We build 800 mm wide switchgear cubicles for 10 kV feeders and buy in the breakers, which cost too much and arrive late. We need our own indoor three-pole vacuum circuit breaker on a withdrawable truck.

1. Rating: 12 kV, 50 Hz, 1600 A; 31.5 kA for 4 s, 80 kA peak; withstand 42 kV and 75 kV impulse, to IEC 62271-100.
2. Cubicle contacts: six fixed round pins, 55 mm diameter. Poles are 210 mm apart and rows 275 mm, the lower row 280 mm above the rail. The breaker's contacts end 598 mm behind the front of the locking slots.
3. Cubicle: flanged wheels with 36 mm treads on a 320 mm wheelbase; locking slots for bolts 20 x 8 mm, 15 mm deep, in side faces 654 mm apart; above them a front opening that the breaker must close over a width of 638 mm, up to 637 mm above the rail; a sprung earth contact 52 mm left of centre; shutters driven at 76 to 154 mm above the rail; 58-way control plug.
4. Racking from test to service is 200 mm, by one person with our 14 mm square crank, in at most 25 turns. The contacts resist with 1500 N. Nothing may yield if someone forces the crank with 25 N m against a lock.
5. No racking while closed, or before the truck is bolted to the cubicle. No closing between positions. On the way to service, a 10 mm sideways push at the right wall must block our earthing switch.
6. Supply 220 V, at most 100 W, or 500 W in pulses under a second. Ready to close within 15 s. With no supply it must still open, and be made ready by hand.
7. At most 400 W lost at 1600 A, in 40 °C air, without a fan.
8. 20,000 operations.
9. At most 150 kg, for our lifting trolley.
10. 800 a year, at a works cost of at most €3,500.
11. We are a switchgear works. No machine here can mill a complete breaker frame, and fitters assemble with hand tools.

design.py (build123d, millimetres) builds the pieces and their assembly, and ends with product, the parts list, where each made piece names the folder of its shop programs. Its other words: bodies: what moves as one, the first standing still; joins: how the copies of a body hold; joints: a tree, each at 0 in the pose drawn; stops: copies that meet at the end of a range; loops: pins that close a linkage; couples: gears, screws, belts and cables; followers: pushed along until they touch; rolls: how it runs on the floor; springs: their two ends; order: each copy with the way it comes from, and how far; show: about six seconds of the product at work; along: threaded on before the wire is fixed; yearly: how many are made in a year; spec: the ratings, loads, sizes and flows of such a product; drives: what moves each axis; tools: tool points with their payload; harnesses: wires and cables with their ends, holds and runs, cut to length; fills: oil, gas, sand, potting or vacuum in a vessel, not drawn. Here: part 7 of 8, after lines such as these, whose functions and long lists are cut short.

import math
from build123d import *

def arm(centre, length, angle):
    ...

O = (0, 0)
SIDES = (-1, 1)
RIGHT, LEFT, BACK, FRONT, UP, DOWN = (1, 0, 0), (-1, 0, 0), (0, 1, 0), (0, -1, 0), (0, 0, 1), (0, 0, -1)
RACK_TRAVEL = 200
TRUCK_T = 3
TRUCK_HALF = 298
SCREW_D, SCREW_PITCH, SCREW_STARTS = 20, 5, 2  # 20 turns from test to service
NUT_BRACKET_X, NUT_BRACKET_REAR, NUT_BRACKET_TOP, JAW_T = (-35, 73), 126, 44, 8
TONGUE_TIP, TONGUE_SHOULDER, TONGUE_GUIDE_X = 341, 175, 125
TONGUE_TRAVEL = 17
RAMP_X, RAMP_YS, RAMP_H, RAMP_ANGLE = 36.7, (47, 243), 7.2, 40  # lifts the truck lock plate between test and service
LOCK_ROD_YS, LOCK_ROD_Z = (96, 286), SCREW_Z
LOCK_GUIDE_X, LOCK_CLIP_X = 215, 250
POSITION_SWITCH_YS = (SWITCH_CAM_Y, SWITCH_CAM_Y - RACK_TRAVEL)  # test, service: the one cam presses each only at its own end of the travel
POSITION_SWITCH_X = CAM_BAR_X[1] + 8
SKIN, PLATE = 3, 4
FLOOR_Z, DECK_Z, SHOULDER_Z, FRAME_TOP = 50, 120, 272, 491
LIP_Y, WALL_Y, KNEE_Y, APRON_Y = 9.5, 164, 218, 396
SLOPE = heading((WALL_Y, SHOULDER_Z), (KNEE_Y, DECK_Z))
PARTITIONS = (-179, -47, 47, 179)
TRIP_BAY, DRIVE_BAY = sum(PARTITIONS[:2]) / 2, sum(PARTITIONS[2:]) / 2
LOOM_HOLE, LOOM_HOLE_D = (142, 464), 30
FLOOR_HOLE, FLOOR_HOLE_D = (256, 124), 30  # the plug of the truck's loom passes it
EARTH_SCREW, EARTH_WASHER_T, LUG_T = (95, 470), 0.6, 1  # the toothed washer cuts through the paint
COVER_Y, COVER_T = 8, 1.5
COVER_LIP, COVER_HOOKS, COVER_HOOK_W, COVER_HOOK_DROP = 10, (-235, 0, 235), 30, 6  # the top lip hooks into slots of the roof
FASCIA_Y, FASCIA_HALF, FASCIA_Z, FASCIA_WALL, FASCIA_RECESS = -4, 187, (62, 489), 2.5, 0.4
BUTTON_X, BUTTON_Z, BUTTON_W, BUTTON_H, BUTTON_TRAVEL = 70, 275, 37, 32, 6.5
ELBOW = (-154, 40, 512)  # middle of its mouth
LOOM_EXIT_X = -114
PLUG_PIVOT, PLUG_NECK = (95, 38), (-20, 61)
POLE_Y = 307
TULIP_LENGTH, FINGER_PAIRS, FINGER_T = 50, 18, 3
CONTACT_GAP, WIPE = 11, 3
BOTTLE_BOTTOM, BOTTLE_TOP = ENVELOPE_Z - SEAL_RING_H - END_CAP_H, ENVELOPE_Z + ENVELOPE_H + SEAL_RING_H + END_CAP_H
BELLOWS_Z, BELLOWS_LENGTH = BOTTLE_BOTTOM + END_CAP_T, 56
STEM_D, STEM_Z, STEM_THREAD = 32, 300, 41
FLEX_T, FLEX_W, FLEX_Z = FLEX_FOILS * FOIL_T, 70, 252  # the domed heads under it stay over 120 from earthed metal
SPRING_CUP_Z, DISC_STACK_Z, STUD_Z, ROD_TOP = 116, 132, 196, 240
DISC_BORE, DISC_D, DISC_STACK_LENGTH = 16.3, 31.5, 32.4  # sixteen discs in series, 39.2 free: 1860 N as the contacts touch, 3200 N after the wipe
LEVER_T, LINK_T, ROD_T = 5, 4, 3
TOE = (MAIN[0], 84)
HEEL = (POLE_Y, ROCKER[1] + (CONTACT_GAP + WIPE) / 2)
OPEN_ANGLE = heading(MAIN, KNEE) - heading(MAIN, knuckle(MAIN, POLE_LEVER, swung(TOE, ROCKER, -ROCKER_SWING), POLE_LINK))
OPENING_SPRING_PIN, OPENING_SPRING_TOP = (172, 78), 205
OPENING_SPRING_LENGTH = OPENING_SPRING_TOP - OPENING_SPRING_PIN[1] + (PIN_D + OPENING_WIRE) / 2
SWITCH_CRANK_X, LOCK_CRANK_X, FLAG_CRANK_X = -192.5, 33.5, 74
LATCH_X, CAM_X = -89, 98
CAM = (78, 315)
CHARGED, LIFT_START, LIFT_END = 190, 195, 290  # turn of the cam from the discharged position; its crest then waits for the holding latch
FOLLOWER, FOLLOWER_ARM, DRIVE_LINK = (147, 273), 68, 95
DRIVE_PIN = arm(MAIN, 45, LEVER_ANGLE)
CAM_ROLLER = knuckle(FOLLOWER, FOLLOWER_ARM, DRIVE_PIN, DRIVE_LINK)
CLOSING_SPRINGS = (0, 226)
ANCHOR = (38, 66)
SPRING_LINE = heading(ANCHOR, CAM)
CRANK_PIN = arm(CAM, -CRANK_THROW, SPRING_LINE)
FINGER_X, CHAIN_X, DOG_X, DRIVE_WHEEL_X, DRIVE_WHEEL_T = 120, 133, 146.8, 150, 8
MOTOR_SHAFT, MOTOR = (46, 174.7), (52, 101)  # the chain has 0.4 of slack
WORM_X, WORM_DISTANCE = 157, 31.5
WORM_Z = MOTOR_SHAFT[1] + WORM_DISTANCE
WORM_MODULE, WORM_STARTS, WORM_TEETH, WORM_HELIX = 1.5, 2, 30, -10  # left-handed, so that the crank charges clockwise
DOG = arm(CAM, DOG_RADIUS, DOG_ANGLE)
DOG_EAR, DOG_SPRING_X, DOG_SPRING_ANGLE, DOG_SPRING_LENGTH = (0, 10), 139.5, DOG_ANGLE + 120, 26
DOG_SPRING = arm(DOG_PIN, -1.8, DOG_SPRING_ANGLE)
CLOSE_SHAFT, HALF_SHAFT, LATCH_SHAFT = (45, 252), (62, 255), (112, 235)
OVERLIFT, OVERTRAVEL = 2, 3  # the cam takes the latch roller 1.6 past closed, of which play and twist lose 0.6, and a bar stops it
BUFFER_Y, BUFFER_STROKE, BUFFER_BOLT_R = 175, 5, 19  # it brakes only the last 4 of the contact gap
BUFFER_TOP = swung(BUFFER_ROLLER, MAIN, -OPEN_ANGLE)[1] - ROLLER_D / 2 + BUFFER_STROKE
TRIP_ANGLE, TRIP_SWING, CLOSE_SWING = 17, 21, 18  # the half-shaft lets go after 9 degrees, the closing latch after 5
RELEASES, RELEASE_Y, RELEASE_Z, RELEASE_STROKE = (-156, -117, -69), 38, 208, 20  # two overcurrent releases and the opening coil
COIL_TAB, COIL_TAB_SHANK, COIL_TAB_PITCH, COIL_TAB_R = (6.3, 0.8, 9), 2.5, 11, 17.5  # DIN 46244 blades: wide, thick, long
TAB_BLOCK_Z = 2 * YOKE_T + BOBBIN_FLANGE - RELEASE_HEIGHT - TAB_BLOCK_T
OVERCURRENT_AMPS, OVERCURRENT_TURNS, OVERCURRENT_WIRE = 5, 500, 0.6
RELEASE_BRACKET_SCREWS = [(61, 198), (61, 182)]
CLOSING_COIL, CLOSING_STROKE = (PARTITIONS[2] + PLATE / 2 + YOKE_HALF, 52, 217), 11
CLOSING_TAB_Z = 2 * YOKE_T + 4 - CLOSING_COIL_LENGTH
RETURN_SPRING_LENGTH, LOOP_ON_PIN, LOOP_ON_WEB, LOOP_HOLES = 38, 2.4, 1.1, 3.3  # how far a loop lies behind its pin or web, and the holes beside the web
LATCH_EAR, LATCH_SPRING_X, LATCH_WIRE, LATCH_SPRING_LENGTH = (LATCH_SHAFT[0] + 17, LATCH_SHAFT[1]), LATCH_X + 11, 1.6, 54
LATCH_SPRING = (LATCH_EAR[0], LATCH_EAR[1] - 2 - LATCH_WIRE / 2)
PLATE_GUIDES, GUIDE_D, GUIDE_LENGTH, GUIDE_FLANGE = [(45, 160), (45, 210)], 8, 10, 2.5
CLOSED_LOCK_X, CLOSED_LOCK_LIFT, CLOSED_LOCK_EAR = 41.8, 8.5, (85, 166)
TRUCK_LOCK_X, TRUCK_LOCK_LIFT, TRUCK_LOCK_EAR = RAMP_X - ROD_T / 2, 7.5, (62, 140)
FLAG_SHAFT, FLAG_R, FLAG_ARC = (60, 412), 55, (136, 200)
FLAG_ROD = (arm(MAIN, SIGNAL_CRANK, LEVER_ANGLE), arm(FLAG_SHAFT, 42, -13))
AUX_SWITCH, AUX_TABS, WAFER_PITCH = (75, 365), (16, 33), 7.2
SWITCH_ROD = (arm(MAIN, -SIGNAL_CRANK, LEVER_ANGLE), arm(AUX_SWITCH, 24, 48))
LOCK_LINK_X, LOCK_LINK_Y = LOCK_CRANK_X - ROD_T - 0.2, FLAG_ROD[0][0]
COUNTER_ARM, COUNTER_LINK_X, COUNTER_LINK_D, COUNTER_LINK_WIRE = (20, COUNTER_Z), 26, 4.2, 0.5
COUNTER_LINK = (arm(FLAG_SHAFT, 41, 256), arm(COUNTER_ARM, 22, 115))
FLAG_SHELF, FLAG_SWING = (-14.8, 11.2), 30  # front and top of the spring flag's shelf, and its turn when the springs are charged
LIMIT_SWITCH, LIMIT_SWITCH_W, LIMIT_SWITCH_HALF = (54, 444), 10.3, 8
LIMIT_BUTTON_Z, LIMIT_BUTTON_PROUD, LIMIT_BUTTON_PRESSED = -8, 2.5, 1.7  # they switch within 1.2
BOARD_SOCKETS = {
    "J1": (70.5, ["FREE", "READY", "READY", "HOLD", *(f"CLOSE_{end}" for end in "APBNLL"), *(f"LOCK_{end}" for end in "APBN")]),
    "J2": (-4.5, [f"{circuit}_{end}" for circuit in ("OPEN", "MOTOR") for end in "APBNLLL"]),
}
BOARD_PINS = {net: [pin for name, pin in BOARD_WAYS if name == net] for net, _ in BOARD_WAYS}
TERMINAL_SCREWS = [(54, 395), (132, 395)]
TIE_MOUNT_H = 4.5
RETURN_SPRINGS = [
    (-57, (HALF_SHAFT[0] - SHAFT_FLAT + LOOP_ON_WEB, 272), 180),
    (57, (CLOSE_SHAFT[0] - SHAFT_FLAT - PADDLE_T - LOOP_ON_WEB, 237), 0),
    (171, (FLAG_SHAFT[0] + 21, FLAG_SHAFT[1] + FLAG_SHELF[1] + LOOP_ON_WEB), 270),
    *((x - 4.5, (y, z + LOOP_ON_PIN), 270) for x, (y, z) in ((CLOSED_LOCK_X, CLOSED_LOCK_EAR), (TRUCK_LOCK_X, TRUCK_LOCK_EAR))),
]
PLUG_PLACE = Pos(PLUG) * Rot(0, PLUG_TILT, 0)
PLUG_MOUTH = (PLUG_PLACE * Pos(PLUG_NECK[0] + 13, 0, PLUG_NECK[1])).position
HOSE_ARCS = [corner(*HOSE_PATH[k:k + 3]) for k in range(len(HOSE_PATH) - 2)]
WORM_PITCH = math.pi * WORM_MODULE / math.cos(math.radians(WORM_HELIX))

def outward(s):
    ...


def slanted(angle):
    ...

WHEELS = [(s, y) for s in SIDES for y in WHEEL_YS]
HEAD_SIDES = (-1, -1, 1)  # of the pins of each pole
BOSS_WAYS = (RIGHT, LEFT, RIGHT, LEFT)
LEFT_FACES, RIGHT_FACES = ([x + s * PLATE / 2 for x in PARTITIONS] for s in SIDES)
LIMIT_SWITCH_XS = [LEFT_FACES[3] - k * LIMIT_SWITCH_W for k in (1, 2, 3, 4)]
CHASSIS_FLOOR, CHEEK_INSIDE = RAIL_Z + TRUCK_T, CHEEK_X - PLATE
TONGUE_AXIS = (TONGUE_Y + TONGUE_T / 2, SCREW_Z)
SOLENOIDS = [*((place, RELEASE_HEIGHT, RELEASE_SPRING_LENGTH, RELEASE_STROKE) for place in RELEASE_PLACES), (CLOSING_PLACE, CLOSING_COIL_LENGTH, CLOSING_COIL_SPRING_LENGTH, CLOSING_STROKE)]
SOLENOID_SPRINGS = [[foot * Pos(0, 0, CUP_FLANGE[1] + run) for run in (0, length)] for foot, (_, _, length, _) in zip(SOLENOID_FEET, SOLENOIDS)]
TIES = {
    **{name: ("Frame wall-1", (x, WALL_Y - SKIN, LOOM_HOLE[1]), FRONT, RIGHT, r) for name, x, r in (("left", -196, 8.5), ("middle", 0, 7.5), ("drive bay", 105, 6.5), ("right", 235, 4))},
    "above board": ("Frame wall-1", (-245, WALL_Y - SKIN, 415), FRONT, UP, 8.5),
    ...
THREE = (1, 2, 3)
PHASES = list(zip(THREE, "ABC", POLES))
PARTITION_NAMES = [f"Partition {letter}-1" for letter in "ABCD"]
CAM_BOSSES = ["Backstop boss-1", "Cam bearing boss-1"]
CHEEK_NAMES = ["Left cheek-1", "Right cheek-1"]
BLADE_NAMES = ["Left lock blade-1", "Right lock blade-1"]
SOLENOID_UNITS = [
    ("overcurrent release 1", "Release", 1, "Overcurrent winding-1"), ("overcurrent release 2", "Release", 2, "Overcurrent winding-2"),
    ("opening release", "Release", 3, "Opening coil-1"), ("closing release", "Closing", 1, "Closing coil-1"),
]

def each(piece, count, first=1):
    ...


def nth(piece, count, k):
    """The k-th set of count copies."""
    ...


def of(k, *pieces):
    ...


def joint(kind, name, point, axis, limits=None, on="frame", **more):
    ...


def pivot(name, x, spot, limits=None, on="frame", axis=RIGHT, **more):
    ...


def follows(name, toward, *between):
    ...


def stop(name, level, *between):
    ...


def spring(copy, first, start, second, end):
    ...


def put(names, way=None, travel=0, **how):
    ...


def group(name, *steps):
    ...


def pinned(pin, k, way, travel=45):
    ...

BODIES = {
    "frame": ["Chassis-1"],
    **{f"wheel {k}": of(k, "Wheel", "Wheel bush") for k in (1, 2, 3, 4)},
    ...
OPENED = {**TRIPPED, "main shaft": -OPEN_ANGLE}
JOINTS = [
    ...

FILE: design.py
    *(joint("slide", f"plunger {phase}", (x, *HEEL), UP, (-CONTACT_GAP - WIPE, 0.5)) for _, phase, x in PHASES),
    *(joint("slide", f"contact {phase}", (x, POLE_Y, BOTTLE_BOTTOM), UP, (-CONTACT_GAP, 0)) for _, phase, x in PHASES),
    pivot("drive link", CAM_X, DRIVE_PIN, on="main shaft"),
    pivot("follower", CAM_X, FOLLOWER),
    pivot("switch rod", SWITCH_CRANK_X + ROD_T, SWITCH_ROD[0], on="main shaft"),
    pivot("auxiliary switch", PARTITIONS[0], AUX_SWITCH),
    pivot("lock link", LOCK_CRANK_X, FLAG_ROD[0], on="main shaft"),
    pivot("flag rod", FLAG_CRANK_X, FLAG_ROD[0], on="main shaft"),
    pivot("position flag", 0, FLAG_SHAFT),
    pivot("counter link", COUNTER_LINK_X, COUNTER_LINK[0], on="position flag"),
    pivot("counter", 15, COUNTER_ARM),
    joint("slide", "buffer", (LATCH_X, BUFFER_Y, BUFFER_TOP), DOWN, (0, BUFFER_STROKE)),
    pivot("chain wheel", CHAIN_X, CAM, (0, CHARGED), axis=LEFT),
    # The cam shaft runs in the frame and the chain wheel on it, both on and on in one sense. Listed is one cycle: the dog carries the shaft round, then the springs run it ahead
    pivot("cam shaft", CAM_X, CAM, (0, 360 - CHARGED), "chain wheel", LEFT, after={"chain wheel": CHARGED, "close button": BUTTON_TRAVEL, "main shaft": OVERLIFT}),
    pivot("dog", DOG_X, DOG, (-20, 0), "cam shaft"),
    pivot("motor", CHAIN_X, MOTOR_SHAFT, axis=LEFT),
    joint("hinge", "hand worm", (WORM_X, MOTOR_SHAFT[0], WORM_Z), BACK),
    pivot("worm wheel", WORM_X, MOTOR_SHAFT, axis=LEFT),  # its roller clutch turns the motor shaft when the crank charges, and runs free under the motor
    pivot("spring flag", FINGER_X, FLAG_SHAFT, (0, FLAG_SWING + 1.5)),
    *(joint("slide", f"limit switch {k}", (x + LIMIT_SWITCH_W / 2, LIMIT_SWITCH[0] + LIMIT_SWITCH_HALF, LIMIT_SWITCH[1] + LIMIT_BUTTON_Z), FRONT, (0, LIMIT_BUTTON_PROUD)) for k, x in enumerate(LIMIT_SWITCH_XS, 1)),
    pivot("closing latch", DRIVE_BAY, CLOSE_SHAFT, (0, CLOSE_SWING), axis=LEFT),
    joint("slide", "closed lock", (CLOSED_LOCK_X + ROD_T / 2, *PLATE_GUIDES[0]), UP, (0, CLOSED_LOCK_LIFT)),
    joint("slide", "truck lock", (RAMP_X, *PLATE_GUIDES[0]), UP, (0, TRUCK_LOCK_LIFT)),
    pivot("half shaft", TRIP_BAY, HALF_SHAFT, (0, TRIP_SWING), axis=LEFT),
    pivot("holding latch", LATCH_X, LATCH_SHAFT, (-3, 22), axis=LEFT),
    joint("slide", "open button", (-BUTTON_X, COVER_Y, BUTTON_Z), BACK, (0, BUTTON_TRAVEL)),
    joint("slide", "close button", (BUTTON_X, COVER_Y, BUTTON_Z), BACK, (0, BUTTON_TRAVEL), after=OPENED),
    *(joint("slide", name, (x, RELEASE_Y, RELEASE_Z), UP, (0, RELEASE_STROKE)) for (name, *_), x in zip(SOLENOID_UNITS, RELEASES)),
    joint("slide", "closing release", CLOSING_COIL, FRONT, (0, CLOSING_STROKE), after=OPENED),
    joint("hinge", "plug lever", tuple((PLUG_PLACE * Pos(PLUG_PIVOT[0], 0, PLUG_PIVOT[1])).position), FRONT, (0, 85), holds_by="hand"),
]

LOOPS = [
    *({"between": [f"link {phase}", f"rocker {phase}"], "at": (x, *TOE), "axis": RIGHT} for _, phase, x in PHASES),
    *({"type": "slot", "between": [f"rocker {phase}", f"plunger {phase}"], "at": (x, *HEEL), "axis": RIGHT, "along": BACK} for _, phase, x in PHASES),
    {"between": ["drive link", "follower"], "at": (CAM_X, *CAM_ROLLER), "axis": RIGHT},
    {"between": ["switch rod", "auxiliary switch"], "at": (SWITCH_CRANK_X + ROD_T, *SWITCH_ROD[1]), "axis": RIGHT},
    {"between": ["flag rod", "position flag"], "at": (FLAG_CRANK_X, *FLAG_ROD[1]), "axis": RIGHT},
    {"between": ["counter link", "counter"], "at": (COUNTER_LINK_X, *COUNTER_LINK[1]), "axis": RIGHT},
    {"type": "slot", "between": ["lock link", "frame"], "at": (LOCK_LINK_X + ROD_T / 2, LOCK_LINK_Y, NUT_BRACKET_TOP - 2 * TRUCK_T), "axis": RIGHT, "along": UP},
]

STOPS = [
    stop("racking", 0, "Beam-1", "Chassis-1"),
    stop("racking", RACK_TRAVEL, "Stop ring-1", "Lead nut-1"),
    *(stop(f"tongue {k}", level, f"Handle-{k}", "Beam-1") for k in (1, 2) for level in (0, TONGUE_TRAVEL)),
    stop("earth lock", 0, "Earth lock bar-1", "Chassis-1"),
    stop("main shaft", OVERTRAVEL, "Latch lever-1", "Stop bar-1"),
    stop("main shaft", -OPEN_ANGLE, "Roller-2", "Buffer rod-1"),
    *(stop(f"contact {phase}", 0, f"Contact disc-{k}", f"Contact disc-{k + 3}") for k, phase, _ in PHASES),
    *(stop(name, 0, f"{kind} armature-{k}", f"Armature washer-{n}") for n, (name, kind, k, _) in enumerate(SOLENOID_UNITS, 1)),
    *(stop(name, stroke, *of(n, "Shim washer", "Solenoid core")) for n, ((name, *_), (*_, stroke)) in enumerate(zip(SOLENOID_UNITS, SOLENOIDS), 1)),
    stop("half shaft", 0, "Trip paddle-1", "Frame pin-2"),
    stop("half shaft", TRIP_SWING, "Trip paddle-1", "Frame pin-3"),
    stop("closing latch", 0, "Close paddle-1", "Frame pin-5"),
    stop("closing latch", CLOSE_SWING, "Close paddle-1", "Frame pin-6"),
    stop("spring flag", 0, "Spring flag-1", "Frame pin-8"),
    *(stop(name.lower(), level, f"{name} plate-1", "Guide sleeve-1") for name, lift in (("Closed lock", CLOSED_LOCK_LIFT), ("Truck lock", TRUCK_LOCK_LIFT)) for level in (0, lift)),
    *(stop(name.lower(), level, f"{name}-1", other) for name in ("Open button", "Close button") for level, other in ((0, "Fascia-1"), (BUTTON_TRAVEL, "Front cover-1"))),
]

COUPLES = [
    {"follows": "racking", "drive": "lead screw", "ratio": SCREW_PITCH * SCREW_STARTS / 360, "between": ["Lead nut-1", "Lead screw-1"], "starts": SCREW_STARTS, "left": True},
    {"follows": "motor", "drive": "chain wheel", "between": ["Motor sprocket-1", "Chain wheel-1"], "belt": "Chain-1"},
    {"follows": "worm wheel", "drive": "hand worm", "ratio": WORM_STARTS / WORM_TEETH, "between": ["Worm wheel-1", "Worm-1"]},
]

FOLLOWERS = [
    follows("earth lock", -1, "Lock push rod-1", "Cam bar-1"),
    *(follows(f"position switch {k}", 1, f"Position plunger-{k}", "Switch cam-1") for k in (1, 2)),
    *(follows(f"contact {phase}", 1, *of(k, "Cup nut", "Rod plunger")) for k, phase, _ in PHASES),
    follows("buffer", -1, "Buffer rod-1", "Roller-2"),
    follows("dog", 1, "Drive dog-1", "Release bar-1"),
    follows("spring flag", -1, "Spring flag-1", "Flag finger-1"),
    *(follows(f"limit switch {k}", -1, f"Limit button-{k}", "Limit striker-1") for k in (1, 2, 3, 4)),
    follows("closing latch", -1, "Close paddle-1", "Close button-1", "Closing push rod-1"),
    follows("closed lock", -1, "Closed lock plate-1", "Lift pin-1", "Paddle pin-1"),
    follows("truck lock", -1, "Truck lock plate-1", "Lock ramp-1"),
    follows("half shaft", -1, "Trip paddle-1", "Open button-1", "Push tip-3"),  # the other two push tips turn it too, by the trip flaps, and the open latch keeps it turned
    follows("holding latch", -1, "Holding latch-1", "Roller-1", "Latch bumper-1"),
]

SPRINGS = [
    *(spring(f"Tongue spring-{k}", "racking", (s * (TONGUE_GUIDE_X + TRUCK_T / 2), *TONGUE_AXIS), f"tongue {k}", (s * TONGUE_SHOULDER, *TONGUE_AXIS)) for k, s in enumerate(SIDES, 1)),
    *(spring(f"Lock spring-{k}", "frame", (TRUCK_HALF - TRUCK_T, y, LOCK_ROD_Z), "earth lock", (LOCK_CLIP_X + 1, y, LOCK_ROD_Z)) for k, y in enumerate(LOCK_ROD_YS, 1)),
    *(spring(f"Button spring-{k}", "frame", (s * BUTTON_X, COVER_Y, BUTTON_Z), name, (s * BUTTON_X, FASCIA_Y + 1.5, BUTTON_Z)) for k, s, name in ((1, -1, "open button"), (2, 1, "close button"))),
    *(spring(f"Opening spring-{k}", "frame", (x, OPENING_SPRING_PIN[0], OPENING_SPRING_TOP), f"rocker {phase}", (x, OPENING_SPRING_PIN[0], OPENING_SPRING_TOP - OPENING_SPRING_LENGTH)) for k, phase, x in PHASES),
    *(spring(f"Contact spring-{k}", f"contact {phase}", (x, POLE_Y, DISC_STACK_Z + DISC_STACK_LENGTH), f"plunger {phase}", (x, POLE_Y, DISC_STACK_Z)) for k, phase, x in PHASES),
    # Bellows and foil links only give with the stroke, and drive nothing
    *(spring(f"Bellows-{k}", "frame", (x, POLE_Y, BELLOWS_Z), f"contact {phase}", (x, POLE_Y, BELLOWS_Z + BELLOWS_LENGTH)) for k, phase, x in PHASES),
    *(spring(f"Flexible link-{k}", "frame", (x, POLE_Y + 54, FLEX_Z + FLEX_T), f"contact {phase}", (x, POLE_Y + 26, STEM_Z)) for k, phase, x in PHASES),
    *(spring(f"Closing spring-{k}", "frame", (x, *ANCHOR), "cam shaft", (x, *CRANK_PIN)) for k, x in enumerate(CLOSING_SPRINGS, 1)),  # its loops lie round these centres
    spring("Dog spring-1", "cam shaft", (DOG_SPRING_X, *arm(DOG_SPRING, DOG_SPRING_LENGTH, DOG_SPRING_ANGLE)), "dog", (DOG_SPRING_X, *DOG_SPRING)),
    spring("Latch spring-1", "frame", (LATCH_SPRING_X, *arm(LATCH_SPRING, LATCH_SPRING_LENGTH, 90)), "holding latch", (LATCH_SPRING_X, *LATCH_SPRING)),
    *(spring(copy, "frame", (x, *arm(end, RETURN_SPRING_LENGTH, way)), name, (x, *end)) for copy, name, (x, end, way) in zip(["Trip spring-1", *each("Return spring", 4)], ("half shaft", "closing latch", "spring flag", "closed lock", "truck lock"), RETURN_SPRINGS)),
    *(spring(copy, "frame", tuple(seat.position), name, tuple(clip.position)) for copy, (name, *_), (seat, clip) in zip([*each("Release spring", 3), "Closing coil spring-1"], SOLENOID_UNITS, SOLENOID_SPRINGS)),
]

DRIVES = [
    {"joint": "chain wheel", "by": ["Gear motor-1", "Motor shaft-1"], "rated": 78, "peak": 120, "speed": 30, "brake": False},
    *({"joint": name, "by": [copper, f"{kind} armature-{k}"], "rated": force, "peak": 3 * force, "speed": 1000} for (name, kind, k, copper), force in zip(SOLENOID_UNITS, (20, 20, 40, 40))),  # N, at 4 from the core
]

TRUCK_STEPS = [
    put("Chassis-1"), put(each("Seat bar", 2), UP, 10), put(each("Lock guide", 2), UP, 60), put("Push rod guide-1", UP, 45), put("Cam bar guide-1", UP, 45), put(each("Lock jaw", 2), UP, 45), put("Nut bracket-1", UP, 45),
    put(each("Tongue catch", 2), path=[(0, 32, 0), (0, 0, 45)]), put(each("Earth pad", 4), UP, 45), put("Loom shelf-1", UP, 45),
    *(step for k, (s, _) in enumerate(WHEELS, 1) for step in (
        group(f"wheel {k}", put(f"Wheel-{k}"), put(f"Wheel bush-{k}", outward(-s), 25), put(f"Wheel axle-{k}", outward(s), 50)),
        put(f"@wheel {k}", outward(s), 25), *(put(copy, path=[(-60 * s, 0, 0), (0, 0, 40)]) for copy in of(k, "Axle washer", "Axle nut")))),
    put("Earth shoe-1", DOWN, 30), put(each("Earth shoe washer", 4), UP, 20), put(each("Earth shoe screw", 4), UP, 45),
    put("Lead nut-1", path=[(0, 24, 0), (0, 0, 45)]), put(each("Lead nut screw", 4), FRONT, 15),
    put("Tail plate-1", UP, 40), put("Tail washer-1", BACK, 10), put("Tail bolt-1", BACK, 15), put("Tail screw-1", FRONT, 25),
    group(
        "beam", put("Beam-1"), put("Beam stiffener-1", FRONT, 10), put(each("Tongue guide", 2), BACK, 35), put(each("Beam flat", 4), BACK, 15),
        *(put(f"Beam end-{k}", outward(s), 10) for k, s in enumerate(SIDES, 1)),
        group("cam bar", put("Cam bar-1"), put("Lock ramp-1", UP, 10)), put("@cam bar", BACK, 40), put("Cam bar screw-1", FRONT, 45),  # the screw holds it for welding
        put(each("Tongue spring", 2), BACK, 30),
        *(put(f"Tongue-{k}", outward(s), 220) for k, s in enumerate(SIDES, 1)),
        put(each("Handle", 2), FRONT, 20), put(BLADE_NAMES, BACK, 20), put(each("Handle screw", 4), BACK, 35),
        put("Thrust washer-1", FRONT, 30), put("Lead screw-1", FRONT, 470), put("Thrust washer-2", FRONT, 30), put("Screw housing-1", FRONT, 40),
        put(each("Housing bolt", 2), FRONT, 50), put(each("Housing nut", 2), path=[(0, 28, 0), (0, 0, 30)]),
    ),
    put("Stop ring-1", UP, 40), put("@beam", FRONT, 410), put("Stop ring pin-1", path=[(-30, 0, 0), (0, 0, 30)]),
    put("Switch cam-1", path=[(40, 0, 0), (0, 0, 40)]), put(each("Switch cam screw", 2), UP, 35),
    put(each("Lock spring", 2), path=[(0, 20, 0)]),
    put(of(1, "Lock push rod", "Lock guide rod"), RIGHT, 260), put(each("Lock rod clip", 2), FRONT, 15),
    put("Earth lock bar-1", RIGHT, 20), put(each("Lock bar screw", 2), RIGHT, 25),
    *(put(of(k, "Position switch", "Position plunger"), path=[(6, 0, 0), (0, 0, 45)]) for k in (1, 2)),
    put(each("Position switch screw", 4), UP, 45), put(each("Tie mount", 3, len(TIES) - 2), UP, 45),
]

WELDMENT_STEPS = [
    put("Frame floor-1"), put(each("Frame pad", 4), DOWN, 15), put(each("Rocker lug", 4), UP, 20), put(each("Anchor lug", 4), UP, 25), put(each("Buffer rib", 2), DOWN, 10), put(each("Cover nut", 2), BACK, 10),
    *(step for k, way in ((2, LEFT), (3, RIGHT), (1, RIGHT), (4, LEFT)) for step in (
        group(f"partition {k}", put(PARTITION_NAMES[k - 1]), put([f"Main bearing boss-{k}", *([CAM_BOSSES[k - 3]] if k > 2 else []), *(["Brake lug-1"] if k == 3 else [])], way, 15)),
        put(f"@partition {k}", UP, 450))),
    group("wall", put("Frame wall-1"), put(each("Roof nut", 3), DOWN, 10)), put("@wall", BACK, 400),
    *(step for k, s in enumerate(SIDES, 1) for step in (
        group(f"cheek {k}", put(CHEEK_NAMES[k - 1]), put(nth("Weld nut", 2, k), outward(-s), 10)), put(f"@cheek {k}", outward(s), 25))),
    *(put(f"Main bearing-{k}", way, 20) for k, way in enumerate(BOSS_WAYS, 1)),
    group("backstop", put("Backstop sleeve-1"), put("Backstop-1", RIGHT, 35)), put("@backstop", LEFT, 35), put("Cam bearing-1", LEFT, 20),
    put("Brake collar-1", RIGHT, 20), put("Brake spring-1", UP, 20), put("Brake screw-1", path=[(0, 0, 62), (0, -130, 0)]), put("Brake nut-1", DOWN, 20),
    put(each("Shaft bush", 6)[::2], LEFT, 10), put(each("Shaft bush", 6)[1::2], RIGHT, 10),
    put(each("Loom grommet", 4), RIGHT, 10), put("Floor grommet-1", UP, 10), put("Earth lock washer-1", RIGHT, 10), put("Earth screw-1", RIGHT, 15),
    *(put(f"Tie mount-{k}", way, 25) for k, (plate, _, way, *_) in enumerate(TIES.values(), 1) if plate not in ("Chassis-1", "Loom shelf-1")),
]


def linkage_steps(k):
    """Rocker, links and levers of one pole are pinned together on the bench and go in from the front."""
    head, (left, right) = outward(HEAD_SIDES[k - 1]), (2 * k - 1, 2 * k)
    return [
        group(
            f"linkage {k}", put(f"Rocker hub-{k}"), put(f"Rocker plate-{left}", LEFT, 20), put(f"Rocker plate-{right}", RIGHT, 20), *pinned("Link pin", 4 * k - 1, head),
            put(nth("Pole link", 2, k), UP, 35), put(nth("Link spacer", 2, k), FRONT, 30), *pinned("Link pin", 4 * k - 2, head),
            put(nth("Pole lever", 2, k), UP, 35), put(f"Lever gap sleeve-{k}", UP, 45), *pinned("Link pin", 4 * k - 3, head),
        ),
        put(f"@linkage {k}", path=[(0, -70, 0), (0, 0, 10), (0, -270, 0)]),
    ]


MAIN_SHAFT_STEPS = [
    put(of(1, "Buffer body", "Buffer rod"), path=[(0, -100, 0), (0, 0, 25), (0, -100, 0)]), put(each("Buffer bolt", 4), DOWN, 20),
    put(each("Spring hook", 3), FRONT, 200), put(each("Hook washer", 6), slanted(SLOPE + 90), 10), put(each("Hook screw", 6), slanted(SLOPE + 90), 20), put(each("Hook nut", 6), slanted(SLOPE - 90), 15),
    *(group(f"roller {k}", put(f"Roller-{k}"), put(f"Roller bearing-{k}", RIGHT, 20)) for k in THREE),
    put("Journal A-1", LEFT, 200), put("Journal B-1", RIGHT, 40), put("Main shim-1", LEFT, 10), put("Main shim-2", RIGHT, 10), put("Journal C-1", LEFT, 40), put("Journal D-1", RIGHT, 200),
    group("switch rod", put("Signal crank-1"), put("Switch rod-1", RIGHT, 10), *pinned("Rod pin", 1, LEFT, 15)), put("@switch rod", path=[(-10, 0, 0), (0, -200, 0)]),
    group("lock link", put("Signal crank-2"), put("Lock link-1", LEFT, 10), *pinned("Lift pin", 1, RIGHT, 15)), put("@lock link", path=[(0, 0, 42), (0, -60, 0), (0, 0, 20), (0, -120, 0)]),
    group("flag rod", put("Signal crank-3"), put("Flag rod-1", LEFT, 10), *pinned("Rod pin", 3, RIGHT, 15)), put("@flag rod", FRONT, 200),
    put("Roller gap sleeve-2", path=[(-15, 0, 0), (0, -170, 0)]), put("End sleeve-2", path=[(10, 0, 0), (0, -170, 0)]),
    *(step for k in THREE for step in linkage_steps(k)),
    group(
        "latch levers", put("Latch lever-1"), put("Roller gap sleeve-1", RIGHT, 10), put("@roller 1", RIGHT, 20), put("@roller 2", RIGHT, 20), put("Latch lever-2", RIGHT, 10),
        *pinned("Roller pin", 1, LEFT), *pinned("Roller pin", 2, LEFT),
    ),
    put("@latch levers", path=[(0, -10, 20), (0, -190, 0)]),
    group(
        "follower", put("Follower hub-1"), put("Follower plate-1", LEFT, 10), put("Follower plate-2", RIGHT, 10), put("@roller 3", FRONT, 30),
        put("Drive link-1", LEFT, 10), put("Drive link-2", RIGHT, 10), *pinned("Link pin", 14, RIGHT),
        put(each("Drive lever", 2), BACK, 40), put("Roller gap sleeve-3", BACK, 45), *pinned("Link pin", 13, RIGHT),
    ),
    put("@follower", FRONT, 200),
    put("Main shaft-1", RIGHT, 550), put("End sleeve-1", LEFT, 25), put("End sleeve-3", RIGHT, 25), put("Main circlip-1", LEFT, 15), put("Main circlip-2", RIGHT, 15),
    put("Rocker shaft-1", RIGHT, 550), put(each("Rocker shaft clip", 2), FRONT, 25),
    put("Follower shaft-1", RIGHT, 260), put(nth("Shaft clip", 2, 1), FRONT, 25), put("Hub pin-1", FRONT, 30),
    # All tension springs go in slack, and are drawn onto their second pin with a hook or a puller
    *(put(f"Opening spring-{k}", DOWN, 170) for k in THREE),
]


def solenoid_steps(n):
    name, kind, k, copper = SOLENOID_UNITS[n - 1]
    plane = Plane(SOLENOIDS[n - 1][0])
    head, foot, open_side, clip_side = (tuple(way) for way in (plane.z_dir, -plane.z_dir, plane.y_dir, -plane.x_dir))
    wound = [group(f"coil {n}", put(f"Overcurrent bobbin-{k}"), put(nth("Solder tab", 2, k), foot, 10), put(copper, in_place="wound"), put(f"Tape wrap-{k}", in_place="wound"))] if n < 3 else []
    tip = [put(f"Push tip nut-{k}", head, 15), put(f"Push tip-{k}", head, 15)] if n in THREE else []
    return [
        *wound,
        group(f"armature {n}", put(f"{kind} armature-{k}"), put(f"{kind} push rod-{k}", head, 15), put(f"Shim washer-{n}", head, 55)),
        group(
            name, put(f"{kind} yoke-{k}"), put(f"@coil {n}" if wound else copper, open_side, 30), put(f"Solenoid core-{n}", foot, 70), put(f"@armature {n}", foot, 85), put(f"Armature washer-{n}", foot, 45), put(f"{kind} cup-{k}", foot, 70),
            put(f"Release spring-{k}" if tip else "Closing coil spring-1", foot, 45), put(f"Armature clip-{n}", clip_side, 22), *tip,
        ),
    ]


DRIVE_STEPS = [
    group("worm wheel", put("Worm wheel-1"), put("Roller clutch-1", LEFT, 30)),
    group("worm box", put("Worm box-1"), put("Worm bush-2", BACK, 20), put("@worm wheel", RIGHT, 35), put("Worm-1", FRONT, 76, lead=-WORM_PITCH * WORM_STARTS, at=(WORM_X, 0, WORM_Z)), put("Worm bush-1", FRONT, 35), put("Worm circlip-1", FRONT, 20), put("Worm shim-1", BACK, 10), put("Worm circlip-2", BACK, 10)),
    group("charger", put(of(1, "Gear motor", "Motor shaft")), put("Motor sprocket-1", RIGHT, 65), put("Sprocket pin-1", FRONT, 35), put("@worm box", RIGHT, 40)),
    put("@charger", path=[(0, 0, 15), (0, -100, 0)]), put(each("Motor screw", 4), path=[(-15, 0, 0), (0, 0, 5), (0, -90, 0)]), put(each("Worm box screw", 3), RIGHT, 15),
    *solenoid_steps(4), put("@closing release", path=[(0, -45, 0), (0, 0, 5), (0, -90, 0)]), put(each("Closing coil washer", 2), LEFT, 8), put(each("Closing coil screw", 2), LEFT, 12),
    put("Cam journal-1", RIGHT, 35), put("Wheel journal-2", RIGHT, 35), put("Cam-1", path=[(0, 0, 10), (0, -130, 0)]), put("Cam spacer-1", FRONT, 100), put("Flag finger-1", FRONT, 100),
    group("stop roller", put("Stop roller-1"), put("Stop roller bearing-1", RIGHT, 10)),
    group(
        "drive wheel", put("Drive wheel-1"), put("Drive dog-1", LEFT, 10), put("Dog pin-1", LEFT, 10), put("Wheel stud-1", LEFT, 20), put("@stop roller", RIGHT, 10), put("Roller stud-1", RIGHT, 20),
        put("Dog anchor-1", LEFT, 20), put("Dog spring-1", LEFT, 10), put("Wheel journal-1", LEFT, 15), put("Chain wheel-1", LEFT, 35),
    ),
    put("@drive wheel", FRONT, 150), put("Cam shaft-1", RIGHT, 280), put("Chain-1", in_place="threaded"),  # closed with its connecting link
    put("Cam shim-1", RIGHT, 20), put("Release bar-1", FRONT, 40), put("Release bar screw-1", RIGHT, 15),
    put("Closing latch-1", path=[(0, 0, -10), (0, -100, 0)]), put("Closing shaft-1", RIGHT, 260), put(nth("Shaft clip", 2, 2), FRONT, 25), put("Hub pin-2", FRONT, 50),
    put(each("Lock anchor", 2), path=[(-12, 0, 0), (0, -100, 0)]),
    group("closed lock", put("Closed lock plate-1"), put("Lock ear pin-1", LEFT, 10)), put("@closed lock", path=[(0, -3, 0), (-6.5, 0, 0), (0, -120, 0)]),
    group("truck lock", put("Truck lock plate-1"), put("Lock ear pin-2", LEFT, 10)), put("@truck lock", path=[(0, 0, 28), (0, -15, 0), (0, 0, 20), (0, -60, 0)]),
    group("close paddle", put("Close paddle-1"), put("Paddle pin-1", BACK, 10)), put(["Frame pin-4", "Frame pin-6"], LEFT, 20),
    put("@close paddle", path=[(0, -2, 0), (25, 0, 0), (0, -40, 0)], aside={copy: (0, 0, CLOSED_LOCK_LIFT) for copy in BODIES["closed lock"]}),
    put("Paddle screw-1", FRONT, 40), put("Return spring-1", in_place="opened"), put("Frame pin-5", LEFT, 20),
    *(put(nth("Guide washer", 2, k), FRONT, 50) for k in (1, 2)), put(each("Guide sleeve", 2), LEFT, 15), put(each("Guide screw", 2), LEFT, 20), put(each("Return spring", 2, 3), in_place="opened"),
]

CLOSING_SPRING_STEPS = [step for k, s in enumerate(SIDES, 1) for step in (
    group(f"crank {k}", put(f"Spring crank-{k}"), put(f"Crank pin-{k}", outward(s), 20)),
    group(f"closing spring {k}", put(f"Spring roller-{k}"), put(f"Spring roller bush-{k}", RIGHT, 15), put(f"Closing spring-{k}", path=[(0, *arm(O, 6, SPRING_LINE)), (35, 0, 0)])),
    put(f"@crank {k}", outward(s), 16), put(f"Crank cross pin-{k}", FRONT, 90),
    put(f"@closing spring {k}", path=[(21 * s, 0, 0), (0, -130, 0)], turn={"at": (0, *CRANK_PIN), "axis": LEFT, "angle": 20}), put(f"Crank washer-{k}", outward(s), 12), put(f"Crank nut-{k}", outward(s), 12),
    put(f"Anchor pin-{k}", path=[(23.5, 0, 0), (0, -12 + 5 * s, 0), (10.5, 0, 0), (0, 0, 16), (0, -50, 0)]), put(f"Anchor pin clip-{k}", FRONT, 40),
)]

RELEASE_STEPS = [
    group("holding latch", put("Latch axle-1"), put("Holding latch-1", RIGHT, 50), put("Latch ear pin-1", RIGHT, 15), put("Ear pin clip-1", BACK, 15), put("Long latch spacer-1", LEFT, 90), put("Short latch spacer-1", RIGHT, 40)),
    put("@holding latch", path=[(0, 0, 10), (0, -130, 0)]), put("Stop bar-1", FRONT, 100), put("Bar shim-1", path=[(0, 0, 10), (0, -130, 0)]), put("Bar shim-2", FRONT, 100), *(put(of(k, "Bar screw", "Axle screw"), outward(s), 22) for k, s in enumerate(SIDES, 1)),
    group("latch stop", put("Latch stop post-1"), put("Latch bumper-1", LEFT, 15)), put("@latch stop", path=[(0, 0, -22), (0, -80, 0)]), put("Latch stop screw-1", RIGHT, 25),
    put("Latch spring pin-1", FRONT, 140), put("Latch pin screw-1", RIGHT, 22), put("Latch spring-1", in_place="opened"),
    put("Half shaft-1", LEFT, 260), put(nth("Shaft clip", 2, 3), FRONT, 25),
    group("trip paddle", put("Trip paddle-1"), put("Tappet screw-1", FRONT, 10), put("Tappet nut-1", BACK, 8)), put("@trip paddle", FRONT, 55),
    put(each("Trip flap", 2), FRONT, 55), put(each("Paddle screw", 3, 2), FRONT, 60), put(each("Frame pin", 3), RIGHT, 20), put("Trip spring-1", in_place="opened"),
    *(step for n in THREE for step in solenoid_steps(n)),
    group("releases", put("Release bracket-1"), *(put(f"@{name}", BACK, 50) for name, *_ in SOLENOID_UNITS[:3]), put(each("Release washer", 9), FRONT, 8), put(each("Release screw", 9), FRONT, 12)),
    put("Release post-1", path=[(0, 0, 25), (0, -30, 0)]), put("@releases", FRONT, 60), put(each("Bracket shim", 2), FRONT, 60),
    *(put(screw, path=[(-42 * s, 0, 0), (0, 0, RELEASE_Z + 9 - z), (0, -70, 0)]) for k, s in enumerate(SIDES, 1) for screw, (_, z) in zip(nth("Release bracket screw", 2, k), RELEASE_BRACKET_SCREWS)),
]

CONTROL_STEPS = [
    put(of(1, "Auxiliary switch", "Auxiliary switch shaft"), path=[(40, 0, 0), (0, -110, 0)]), put(each("Auxiliary switch screw", 2), LEFT, 15),
    put("Switch crank-1", LEFT, 30), put("Signal pin-3", FRONT, 80), *pinned("Rod pin", 2, LEFT, 15),
    put("Flag crank-1", FRONT, 110), *pinned("Rod pin", 4, RIGHT, 15),
    *(put(of(k, "Limit switch", "Limit button"), FRONT, 70) for k in (1, 2, 3, 4)), put(each("Limit switch screw", 2), LEFT, 55), put(each("Limit switch washer", 2), RIGHT, 10), put(each("Limit switch nut", 2), RIGHT, 10),
    group("spring flag", put("Spring flag-1"), put("Limit striker-1", UP, 25), put(each("Striker screw", 2), FRONT, 12), put(each("Striker nut", 2), BACK, 40)),
    group("position flag", put("Position flag-1"), put("Flag screw-1", LEFT, 40), put("Flag nut-1", RIGHT, 40), put("Loop nut-1", RIGHT, 25), put("Loop nut-2", RIGHT, 15)),
    put("@spring flag", path=[(0, 0, -8), (0, -90, 0)]), put("@position flag", FRONT, 70), put("Flag shaft-1", RIGHT, 350), put(each("Flag clip", 4), DOWN, 15), put(each("Signal pin", 2), path=[(0, 20, 0), (0, 0, 45), (0, -90, 0)]),
    put(each("Frame pin", 2, 7), RIGHT, 20), put("Return spring-2", in_place="opened"),
    group("counter", put("Counter bracket-1"), put(of(1, "Counter", "Counter arm"), FRONT, 10), put(each("Counter screw", 2), BACK, 10)),
    put("@counter", FRONT, 70), put(each("Counter bracket screw", 2), path=[(15, 0, 0), (0, 0, -20), (0, -70, 0)]), put("Counter spring-1", in_place="opened"),
    group("board", put("Board tray-1"), put(each("Standoff", 6), LEFT, 12), put("Control board-1", RIGHT, 20), put(each("Board screw", 6), RIGHT, 20)),
    put("@board", FRONT, 120), put(each("Tray screw", 2), path=[(25, 0, 0), (0, -60, 0)]), put("Terminal strip-1", FRONT, 140), put(each("Terminal screw", 2), RIGHT, 15),
]


def pole_steps(k):  # inserts, seats, stud and cup stand in the moulds before tube and rod are cast round them
    return [
        group(
            f"interrupter {k}", put(f"End cap-{k}"), put(f"Bellows-{k}", UP, 20), put(f"Bellows shield-{k}", UP, 25), put(f"Moving stem-{k}", UP, 115), put(f"Stem insert-{k}", DOWN, 30), put(f"Contact cup-{k}", UP, 10), put(f"Contact support-{k}", UP, 20), put(f"Contact disc-{k}", UP, 10),
            put(f"Seal ring-{k}", UP, 95), put(f"Envelope-{k}", UP, 90), put(f"Vapour shield-{k}", UP, 115),
            put(f"Contact disc-{k + 3}", UP, 65), put(f"Contact support-{k + 3}", UP, 60), put(f"Contact cup-{k + 3}", UP, 60), put(f"Seal ring-{k + 3}", UP, 10),
            group(f"top cap {k}", put(f"End cap-{k + 3}"), put(f"Getter-{k}", DOWN, 20)), put(f"@top cap {k}", UP, 10), put(f"Fixed stem-{k}", UP, 60),
        ),
        group(
            f"drive rod {k}", put(f"Spring cup-{k}"), put(f"Drive rod-{k}", UP, 50), put(f"Rod stud-{k}", UP, 40),
            put(f"Contact spring-{k}", DOWN, 55), put(f"Rod plunger-{k}", DOWN, 55), put(f"Cup nut-{k}", DOWN, 50),
            group(f"rod eye {k}", put(f"Rod eye-{k}"), put(f"Eye nut-{k}", UP, 25)), put(f"@rod eye {k}", DOWN, 20),
        ),
        group(
            f"pole unit {k}", put(f"Lower bracket-{k}"), put(f"Guide pin-{k}", UP, 10), put(f"Stem guide-{k}", UP, 15), put(f"@interrupter {k}", UP, 80), put(f"Upper bracket-{k}", UP, 10), put(f"Stem washer-{k}", UP, 55), put(f"Stem bolt-{k}", UP, 95),
            put(f"Stem clamp-{k}", DOWN, 75), put(f"Clamp screw-{k}", RIGHT, 70), put(f"Flexible link-{k}", FRONT, 110), put(f"Pressure plate-{k}", DOWN, 10), put(nth("Link washer", 3, k), DOWN, 10), put(nth("Link screw", 3, k), DOWN, 35),
            # On the bench the stud takes nut and washer on its way through the link and is run into the stem to a length gauge.
            # The nut is then tightened from the link's open side, with the stem held by its clamp. The cup nut stays tight; the rod eye sets the wipe on the built breaker
            put(f"Stud washer-{k}", RIGHT, 60), put(f"Stud nut-{k}", RIGHT, 60), put(f"@drive rod {k}", DOWN, 95),
            *(put(nth(piece, 2, 2 * k - n), path=[(0, 0, -drop), (45 * s, 0, 0)]) for piece, drop in (("Clamp washer", 2), ("Clamp bolt", 21)) for n, s in zip((1, 0), SIDES)),
        ),
        group(
            f"pole {k}", put(f"Pole tube-{k}"), put(nth("Tube insert", 4, k), DOWN, 30), put(f"Tube insert-{12 + k}", FRONT, 30), put(nth("Terminal seat", 2, k), BACK, 30),
            put(f"@pole unit {k}", UP, 540), put(nth("Seat washer", 8, k), BACK, 20), put(nth("Seat screw", 8, k), BACK, 45), put(f"Dust cap-{k}", UP, 15),
        ),
        put(f"@pole {k}", UP, 420), put(nth("Pole washer", 4, k), DOWN, 75), put(nth("Pole screw", 4, k), DOWN, 95), put(f"Pole washer-{12 + k}", FRONT, 30), put(f"Pole screw-{12 + k}", FRONT, 30),
        put(f"Link pin-{4 * k}", path=[(40 * HEAD_SIDES[k - 1], 0, 0), (0, 30, -5), (-40 * HEAD_SIDES[k - 1], 0, 0), (0, 70, 0)]), put(f"Link pin clip-{4 * k}", path=[(0, -15, 0), (0, 0, -55)]),
    ]


def arm_steps(k):
    fingers = nth("Tulip finger", 2 * FINGER_PAIRS, k)
    ways = [arm(O, 1, 90 - 360 * (n // 2) / FINGER_PAIRS) for n in range(len(fingers))]
    return [
        group(  # the tulip is built on the bench, on the upright arm and inside a split ring
            f"arm {k}", put(f"Contact arm-{k}"), put(f"Sleeve ring-{k}", FRONT, 10),
            put(fingers[0], UP, 20), put(nth("Star plate", 2, k), DOWN, 20), *(put(finger, (x, 0, z), 20) for finger, (x, z) in zip(fingers[1:], ways[1:])),
            put(nth("Garter spring", 4, k), in_place="wound"),  # laid round and hooked end to end
        ),
        put(f"Arm sleeve-{k}", BACK, 20), put(f"@arm {k}", BACK, 180), put(f"Arm washer-{k}", BACK, 215), put(f"Arm bolt-{k}", BACK, 250),
    ]


GUARD_STEPS = [
    put("Hose elbow-1", UP, 20), put("Elbow nut-1", DOWN, 15), put("Hose-1", LEFT, 15), put(of(1, "Plug hood", "Plug lever"), tuple(Plane(PLUG_PLACE).x_dir), 20),
    *(step for k, s, hand in ((1, -1, "Left"), (2, 1, "Right")) for step in (
        put(f"Blanking plug-{k}", outward(s), 15), put(f"Shutter spacer-{k}", outward(s), 10), put(f"{hand} shutter bracket-1", outward(s), 10), put(nth("Shutter screw", 2, k), outward(s), 50),
        put(f"{hand} strip-1", outward(s), 15), put(nth("Strip washer", 2, k), outward(s), 30), put(nth("Strip screw", 2, k), outward(s), 40))),
    put("Shield-1", UP, 160), put(each("Shield foot washer", 3), UP, 10), put(each("Shield foot screw", 3), UP, 15), put("Plug lock bracket-1", FRONT, 60),
    put(each("Shield screw", 4), FRONT, 110), put(each("Shield washer", 4), BACK, 35), put(each("Shield nut", 4), BACK, 35),
    group(
        "cover", put("Fascia-1"), put(of(1, "Rating plate", "Warning plate"), FRONT, 10), put(of(1, "Open button", "Close button"), BACK, 20), put(each("Button spring", 2), BACK, 65),
        put("Front cover-1", BACK, 55), put(each("Fascia screw", 6), BACK, 15),
    ),
    put("@cover", path=[(0, 0, 2), (0, -1.2, 0), (0, 0, COVER_HOOK_DROP - 1.7), (0, -70, 0)]), put(each("Cover washer", 2), FRONT, 10), put(each("Cover screw", 2), FRONT, 15),
]

# Supplies, all from the cubicle's fuses through the 58-way plug:
#   closing, 220 V 1.7 A: bridge, anti-pumping relay, either position switch, limit switch 2 (NO), auxiliary contact 1 (NC), closing coil
#   opening, 220 V 1.7 A: bridge, auxiliary contact 3 (NO), opening coil; the cubicle watches the coil through pin 32
#   charging, 220 V 0.4 A: bridge, limit switch 1 (NC), motor; pin 26 tells that it runs
#   locking, 220 V: a bridge and four insulated leads for the locking solenoid and its switch, an option that a link on the board stands in for
#   two current transformers, 5 A: the overcurrent releases, which the protection relay shunts until it trips
# Auxiliary contact 2 picks the relay up; contacts 4 to 8, limit switches 3 and 4 and a second pole of each position switch signal to the cubicle.
SUPPLY_PINS = {"CLOSE": (4, 14), "LOCK": (10, 20), "OPEN": (30, 31), "MOTOR": (25, 35)}
CONTROL, SIGNAL, TRANSFORMER = ("1 mm2 black", 1.7), ("0.75 mm2 black", 1), ("2.5 mm2 black", OVERCURRENT_AMPS)
THROUGH_HOSE = [(p.X, ELBOW[1], p.Y) for bend in HOSE_ARCS[-2::-1] for p in bend[:0:-1]] + [(LOOM_EXIT_X - 22, *ELBOW[1:]), (LOOM_EXIT_X - 5, ELBOW[1], ELBOW[2] - 6), (LOOM_EXIT_X, ELBOW[1], FRAME_TOP - 6)]
TRUNK = (WALL_Y - SKIN - TIE_MOUNT_H - 7, LOOM_HOLE[1])
STRIP_ROW = (CHEEK_INSIDE - 15, TERMINAL_SCREWS[1][0] - 26.7)


def end(on, by, point, out, row, pitch):
    return {"on": on, "by": by, "at": point, "out": out, "row": row, "pitch": pitch}


def ties(*names):
    return {name: {"tie": f"Tie mount-{k}", "at": tuple(Vector(spot) + Vector(way) * (TIE_MOUNT_H + r)), "along": along} for k, (name, (_, spot, way, along, r)) in enumerate(TIES.items(), 1) if name in names}


def breakout(point, along):
    return {"at": point, "along": along}


def taped(*via):
    return {"via": via, "cover": "tape"}


def from_board(net, *others):
    """One wire from each way that the net has on the board."""
    return [[net, pin, other, *CONTROL] for pin, other in zip(BOARD_PINS[net], others)]


MAIN_LOOM = {
    "name": "Main loom", "after": "Plug hood-1",
    "ends": {
        "plug": {"on": "Plug hood-1", "drawn": "Plug hood-1", "by": "heavy-duty 58", "at": tuple(PLUG_MOUTH), "out": tuple(-Plane(PLUG_PLACE).x_dir), "amps": 16, "fitted_in_place": True},
        **{socket: {"board": "Control board-1", "ref": socket, "keyed": "coding pins"} for socket in BOARD_SOCKETS},
        **{name: end("Auxiliary switch-1", "spade 4.8", (RIGHT_FACES[0] + 41, AUX_SWITCH[0] - AUX_TABS[0], AUX_SWITCH[1] + s * AUX_TABS[1]), (0, 0, s), RIGHT, WAFER_PITCH) for name, s in (("aux in", 1), ("aux out", -1))},
        **{name: end("Limit switch-2", "spade 4.8", (LIMIT_SWITCH_XS[1], LIMIT_SWITCH[0] - LIMIT_SWITCH_HALF, LIMIT_SWITCH[1] + z), FRONT, LEFT, LIMIT_SWITCH_W) for name, z in (("limit in", -6), ("limit out", 8))},
        "lock": end("Frame wall-1", "bullet", (80, 70, FRAME_TOP - SKIN - 4), BACK, RIGHT, 6),
        **{name: end(on, "spade 6.3", (x, RELEASE_Y + COIL_TAB_R, RELEASE_Z + TAB_BLOCK_Z - COIL_TAB[2]), DOWN, RIGHT, COIL_TAB_PITCH) for name, on, x in zip(("release 1", "release 2", "opening coil"), ("Solder tab-1", "Solder tab-3", "Opening coil-1"), RELEASES)},
        "closing coil": end("Closing coil-1", "spade 6.3", (CLOSING_COIL[0], CLOSING_COIL[1] - CLOSING_TAB_Z, CLOSING_COIL[2] + COIL_TAB_R + COIL_TAB[2]), UP, RIGHT, COIL_TAB_PITCH),
        "motor": end("Gear motor-1", "spade 4.8", (162, MOTOR[0] + 36, MOTOR[1]), BACK, RIGHT, 8),
        "earth": {"on": "Earth screw-1", "by": "ring M5", "at": (RIGHT_FACES[3] + EARTH_WASHER_T, *EARTH_SCREW), "out": DOWN, "row": RIGHT},
        "strip": end("Terminal strip-1", "ferrule", (*STRIP_ROW, TERMINAL_SCREWS[0][1] + 15), UP, BACK, 6.2),
    },
    "holds": {
        **ties("left", "above board", "spare", "middle", "drive bay", "right", "A upper", "A lower", "C upper", "C lower", "D upper", "D middle", "D lower"),
        "mouth": breakout((LOOM_EXIT_X, 62, 462), (0, 1, -0.6)),
        "fork": breakout((LOOM_EXIT_X, 90, 454), BACK),
        "board": breakout((-245, 147, 401), (0, -0.2, -1)),
        "above aux": breakout((-134, 143, 413), (-1, 0.5, -2)),
        "below aux": breakout((-166, 137, 313), (0, -1, -2)),
        "releases": breakout((-164, 85, 112), DOWN),
        **{name: breakout((x, *TRUNK), RIGHT) for name, x in (("to lock", 60), ("to coil", 80), ("to motor", 135), ("to earth", 200))},
        "limits": breakout((156, 44, 477), FRONT),
        "above strip": breakout((268, 120, 440), (0, -0.6, -1)),
    },
    "runs": [
        {"via": ["plug", 537, *THROUGH_HOSE, "mouth"], "dressed": True},
        taped("mouth", 30, "fork"),
        taped("fork", 106, (PARTITIONS[0], *LOOM_HOLE), "left", 78, "above board", 14, "board"), ["board", 72, "J1"], ["board", 112, "J2"],
        taped("fork", 78, "above aux", 74, "A upper", 36, "below aux", 120, "A lower", 113, "releases"), ["above aux", 100, "aux in"], ["below aux", 98, "aux out"],
        ["releases", 58, "release 1"], ["releases", 78, "release 2"], ["releases", 120, "opening coil"],
        taped("fork", 142, (PARTITIONS[1], *LOOM_HOLE), "middle", 61, (PARTITIONS[2], *LOOM_HOLE), "to lock", 20, "to coil", 25, "drive bay", 30, "to motor", 66, (PARTITIONS[3], *LOOM_HOLE), "to earth", 36, "right", 58, "above strip"),
        taped("to coil", 73, "C upper", 96, "C lower", 80, (57, 118, 268), "closing coil"),
        taped("to motor", 110, "D upper", 98, "D middle", 100, "D lower", 95, "motor"),
        taped("to motor", 117, "limits"), ["limits", 70, "limit in"], ["limits", 50, "limit out"], ["to lock", 53, "spare", 25, "lock"],
        ["to earth", 71, "earth"], ["above strip", 34, "strip"],
    ],
    "wires": [
        *(wire for circuit, pins in SUPPLY_PINS.items() for pole, pin in zip("AB", pins) for wire in from_board(f"{circuit}_{pole}", f"plug.{pin}")),
        *from_board("READY", "lock.2", "strip.1"), ["PLACED", "strip.2", "limit in.2", *CONTROL], ["CHARGED", "limit out.2", "aux in.1", *CONTROL],
        *from_board("CLOSE_L", "aux out.1", "closing coil.1"), *from_board("CLOSE_N", "closing coil.2"), *from_board("CLOSE_P", "aux in.2"), *from_board("HOLD", "aux out.2"),
        *from_board("OPEN_P", "aux in.3"), *from_board("OPEN_L", "aux out.3", "opening coil.1", "plug.32"), *from_board("OPEN_N", "opening coil.2"),
        *from_board("MOTOR_P", "limit in.1"), *from_board("MOTOR_L", "limit out.1", "motor.1", "plug.26"), *from_board("MOTOR_N", "motor.2"),
        *from_board("FREE", "lock.1"), *from_board("LOCK_P", "lock.3"), *from_board("LOCK_N", "lock.4"),
        *([f"CT{k}_{pole}", f"plug.{48 + 2 * k + pole}", f"release {k}.{pole}", *TRANSFORMER] for k in (1, 2) for pole in (1, 2)),
        *([f"AUX{k}_{way.upper()}", f"plug.{first + k}", f"aux {way}.{k}", *SIGNAL] for k in (4, 5, 6, 7, 8) for way, first in (("in", 1), ("out", 11))),
        *([f"SPRING{k}_{way.upper()}", f"plug.{first + k}", f"limit {way}.{k}", *SIGNAL] for k in (3, 4) for way, first in (("in", 20), ("out", 30))),
        *([net, f"plug.{40 + k}", f"strip.{k}", *SIGNAL] for k, net in enumerate(("TEST_IN", "TEST_OUT", "SERVICE_IN", "SERVICE_OUT"), 3)),
        ["PE", "plug.40", "earth.1", "2.5 mm2 green-yellow"],
    ],
}

# The truck is wired on the bench. Its plug comes up through the floor as the frame is lowered onto it, and meets the cheek's loom in the right bay
TRUCK_PLUG = (266, 110, 115)
TRUCK_WIRES = [
    (net, f"strip.{way}", f"{switch}.{pin}", size)
    for switch, first in (("test", 3), ("service", 5))
    for pin, (net, way, size) in enumerate((("READY", 1, CONTROL), ("PLACED", 2, CONTROL), (f"{switch.upper()}_IN", first, SIGNAL), (f"{switch.upper()}_OUT", first + 1, SIGNAL)), 1)
]
CHEEK_LOOM = {
    "name": "Cheek loom", "after": "Terminal screw-2",
    "ends": {
        "strip": end("Terminal strip-1", "ferrule", (*STRIP_ROW, TERMINAL_SCREWS[0][1] - 15), DOWN, BACK, 6.2),  # twin ferrules in ways 1 and 2
        "socket": {"by": "Mini-Fit 2x4", "at": TRUCK_PLUG, "out": UP, "row": BACK, "mates": "Truck loom.plug"},
    },
    "holds": {**ties("cheek upper", "cheek middle", "cheek lower"), "below strip": breakout((276, 104, 345), DOWN)},
    "runs": [["strip", 31, "below strip"], taped("below strip", 30, "cheek upper", 71, "cheek middle", 71, "cheek lower", 53, "socket")],
    "wires": [[net, way, f"socket.{k}", *size] for k, (net, way, _, size) in enumerate(TRUCK_WIRES, 1)],
}
TRUCK_LOOM = {
    "name": "Truck loom", "after": f"Tie mount-{len(TIES)}",
    "ends": {
        "plug": {"by": "Mini-Fit 2x4", "at": TRUCK_PLUG, "out": DOWN, "row": BACK, "mates": "Cheek loom.socket", "after": "@truck"},
        **{name: end(f"Position switch-{k}", "lead", (POSITION_SWITCH_X + 60, y, 28), RIGHT, BACK, 4) for k, (name, y) in enumerate(zip(("test", "service"), POSITION_SWITCH_YS), 1)},
    },
    "holds": {**ties("truck front", "truck near", "truck far"), "switches": breakout((186, 151, 30), (-1, 0.5, 0))},
    "runs": [
        taped("plug", 123, (*FLOOR_HOLE, FLOOR_Z), "truck front", 20, "switches", 69, "truck near", 110, (176, LOCK_ROD_YS[1], CHASSIS_FLOOR + 4), "truck far", 60, "test"),
        taped("switches", 52, "service"),
    ],
    "wires": [[net, f"plug.{k}", pin, *size] for k, (net, _, pin, size) in enumerate(TRUCK_WIRES, 1)],
}
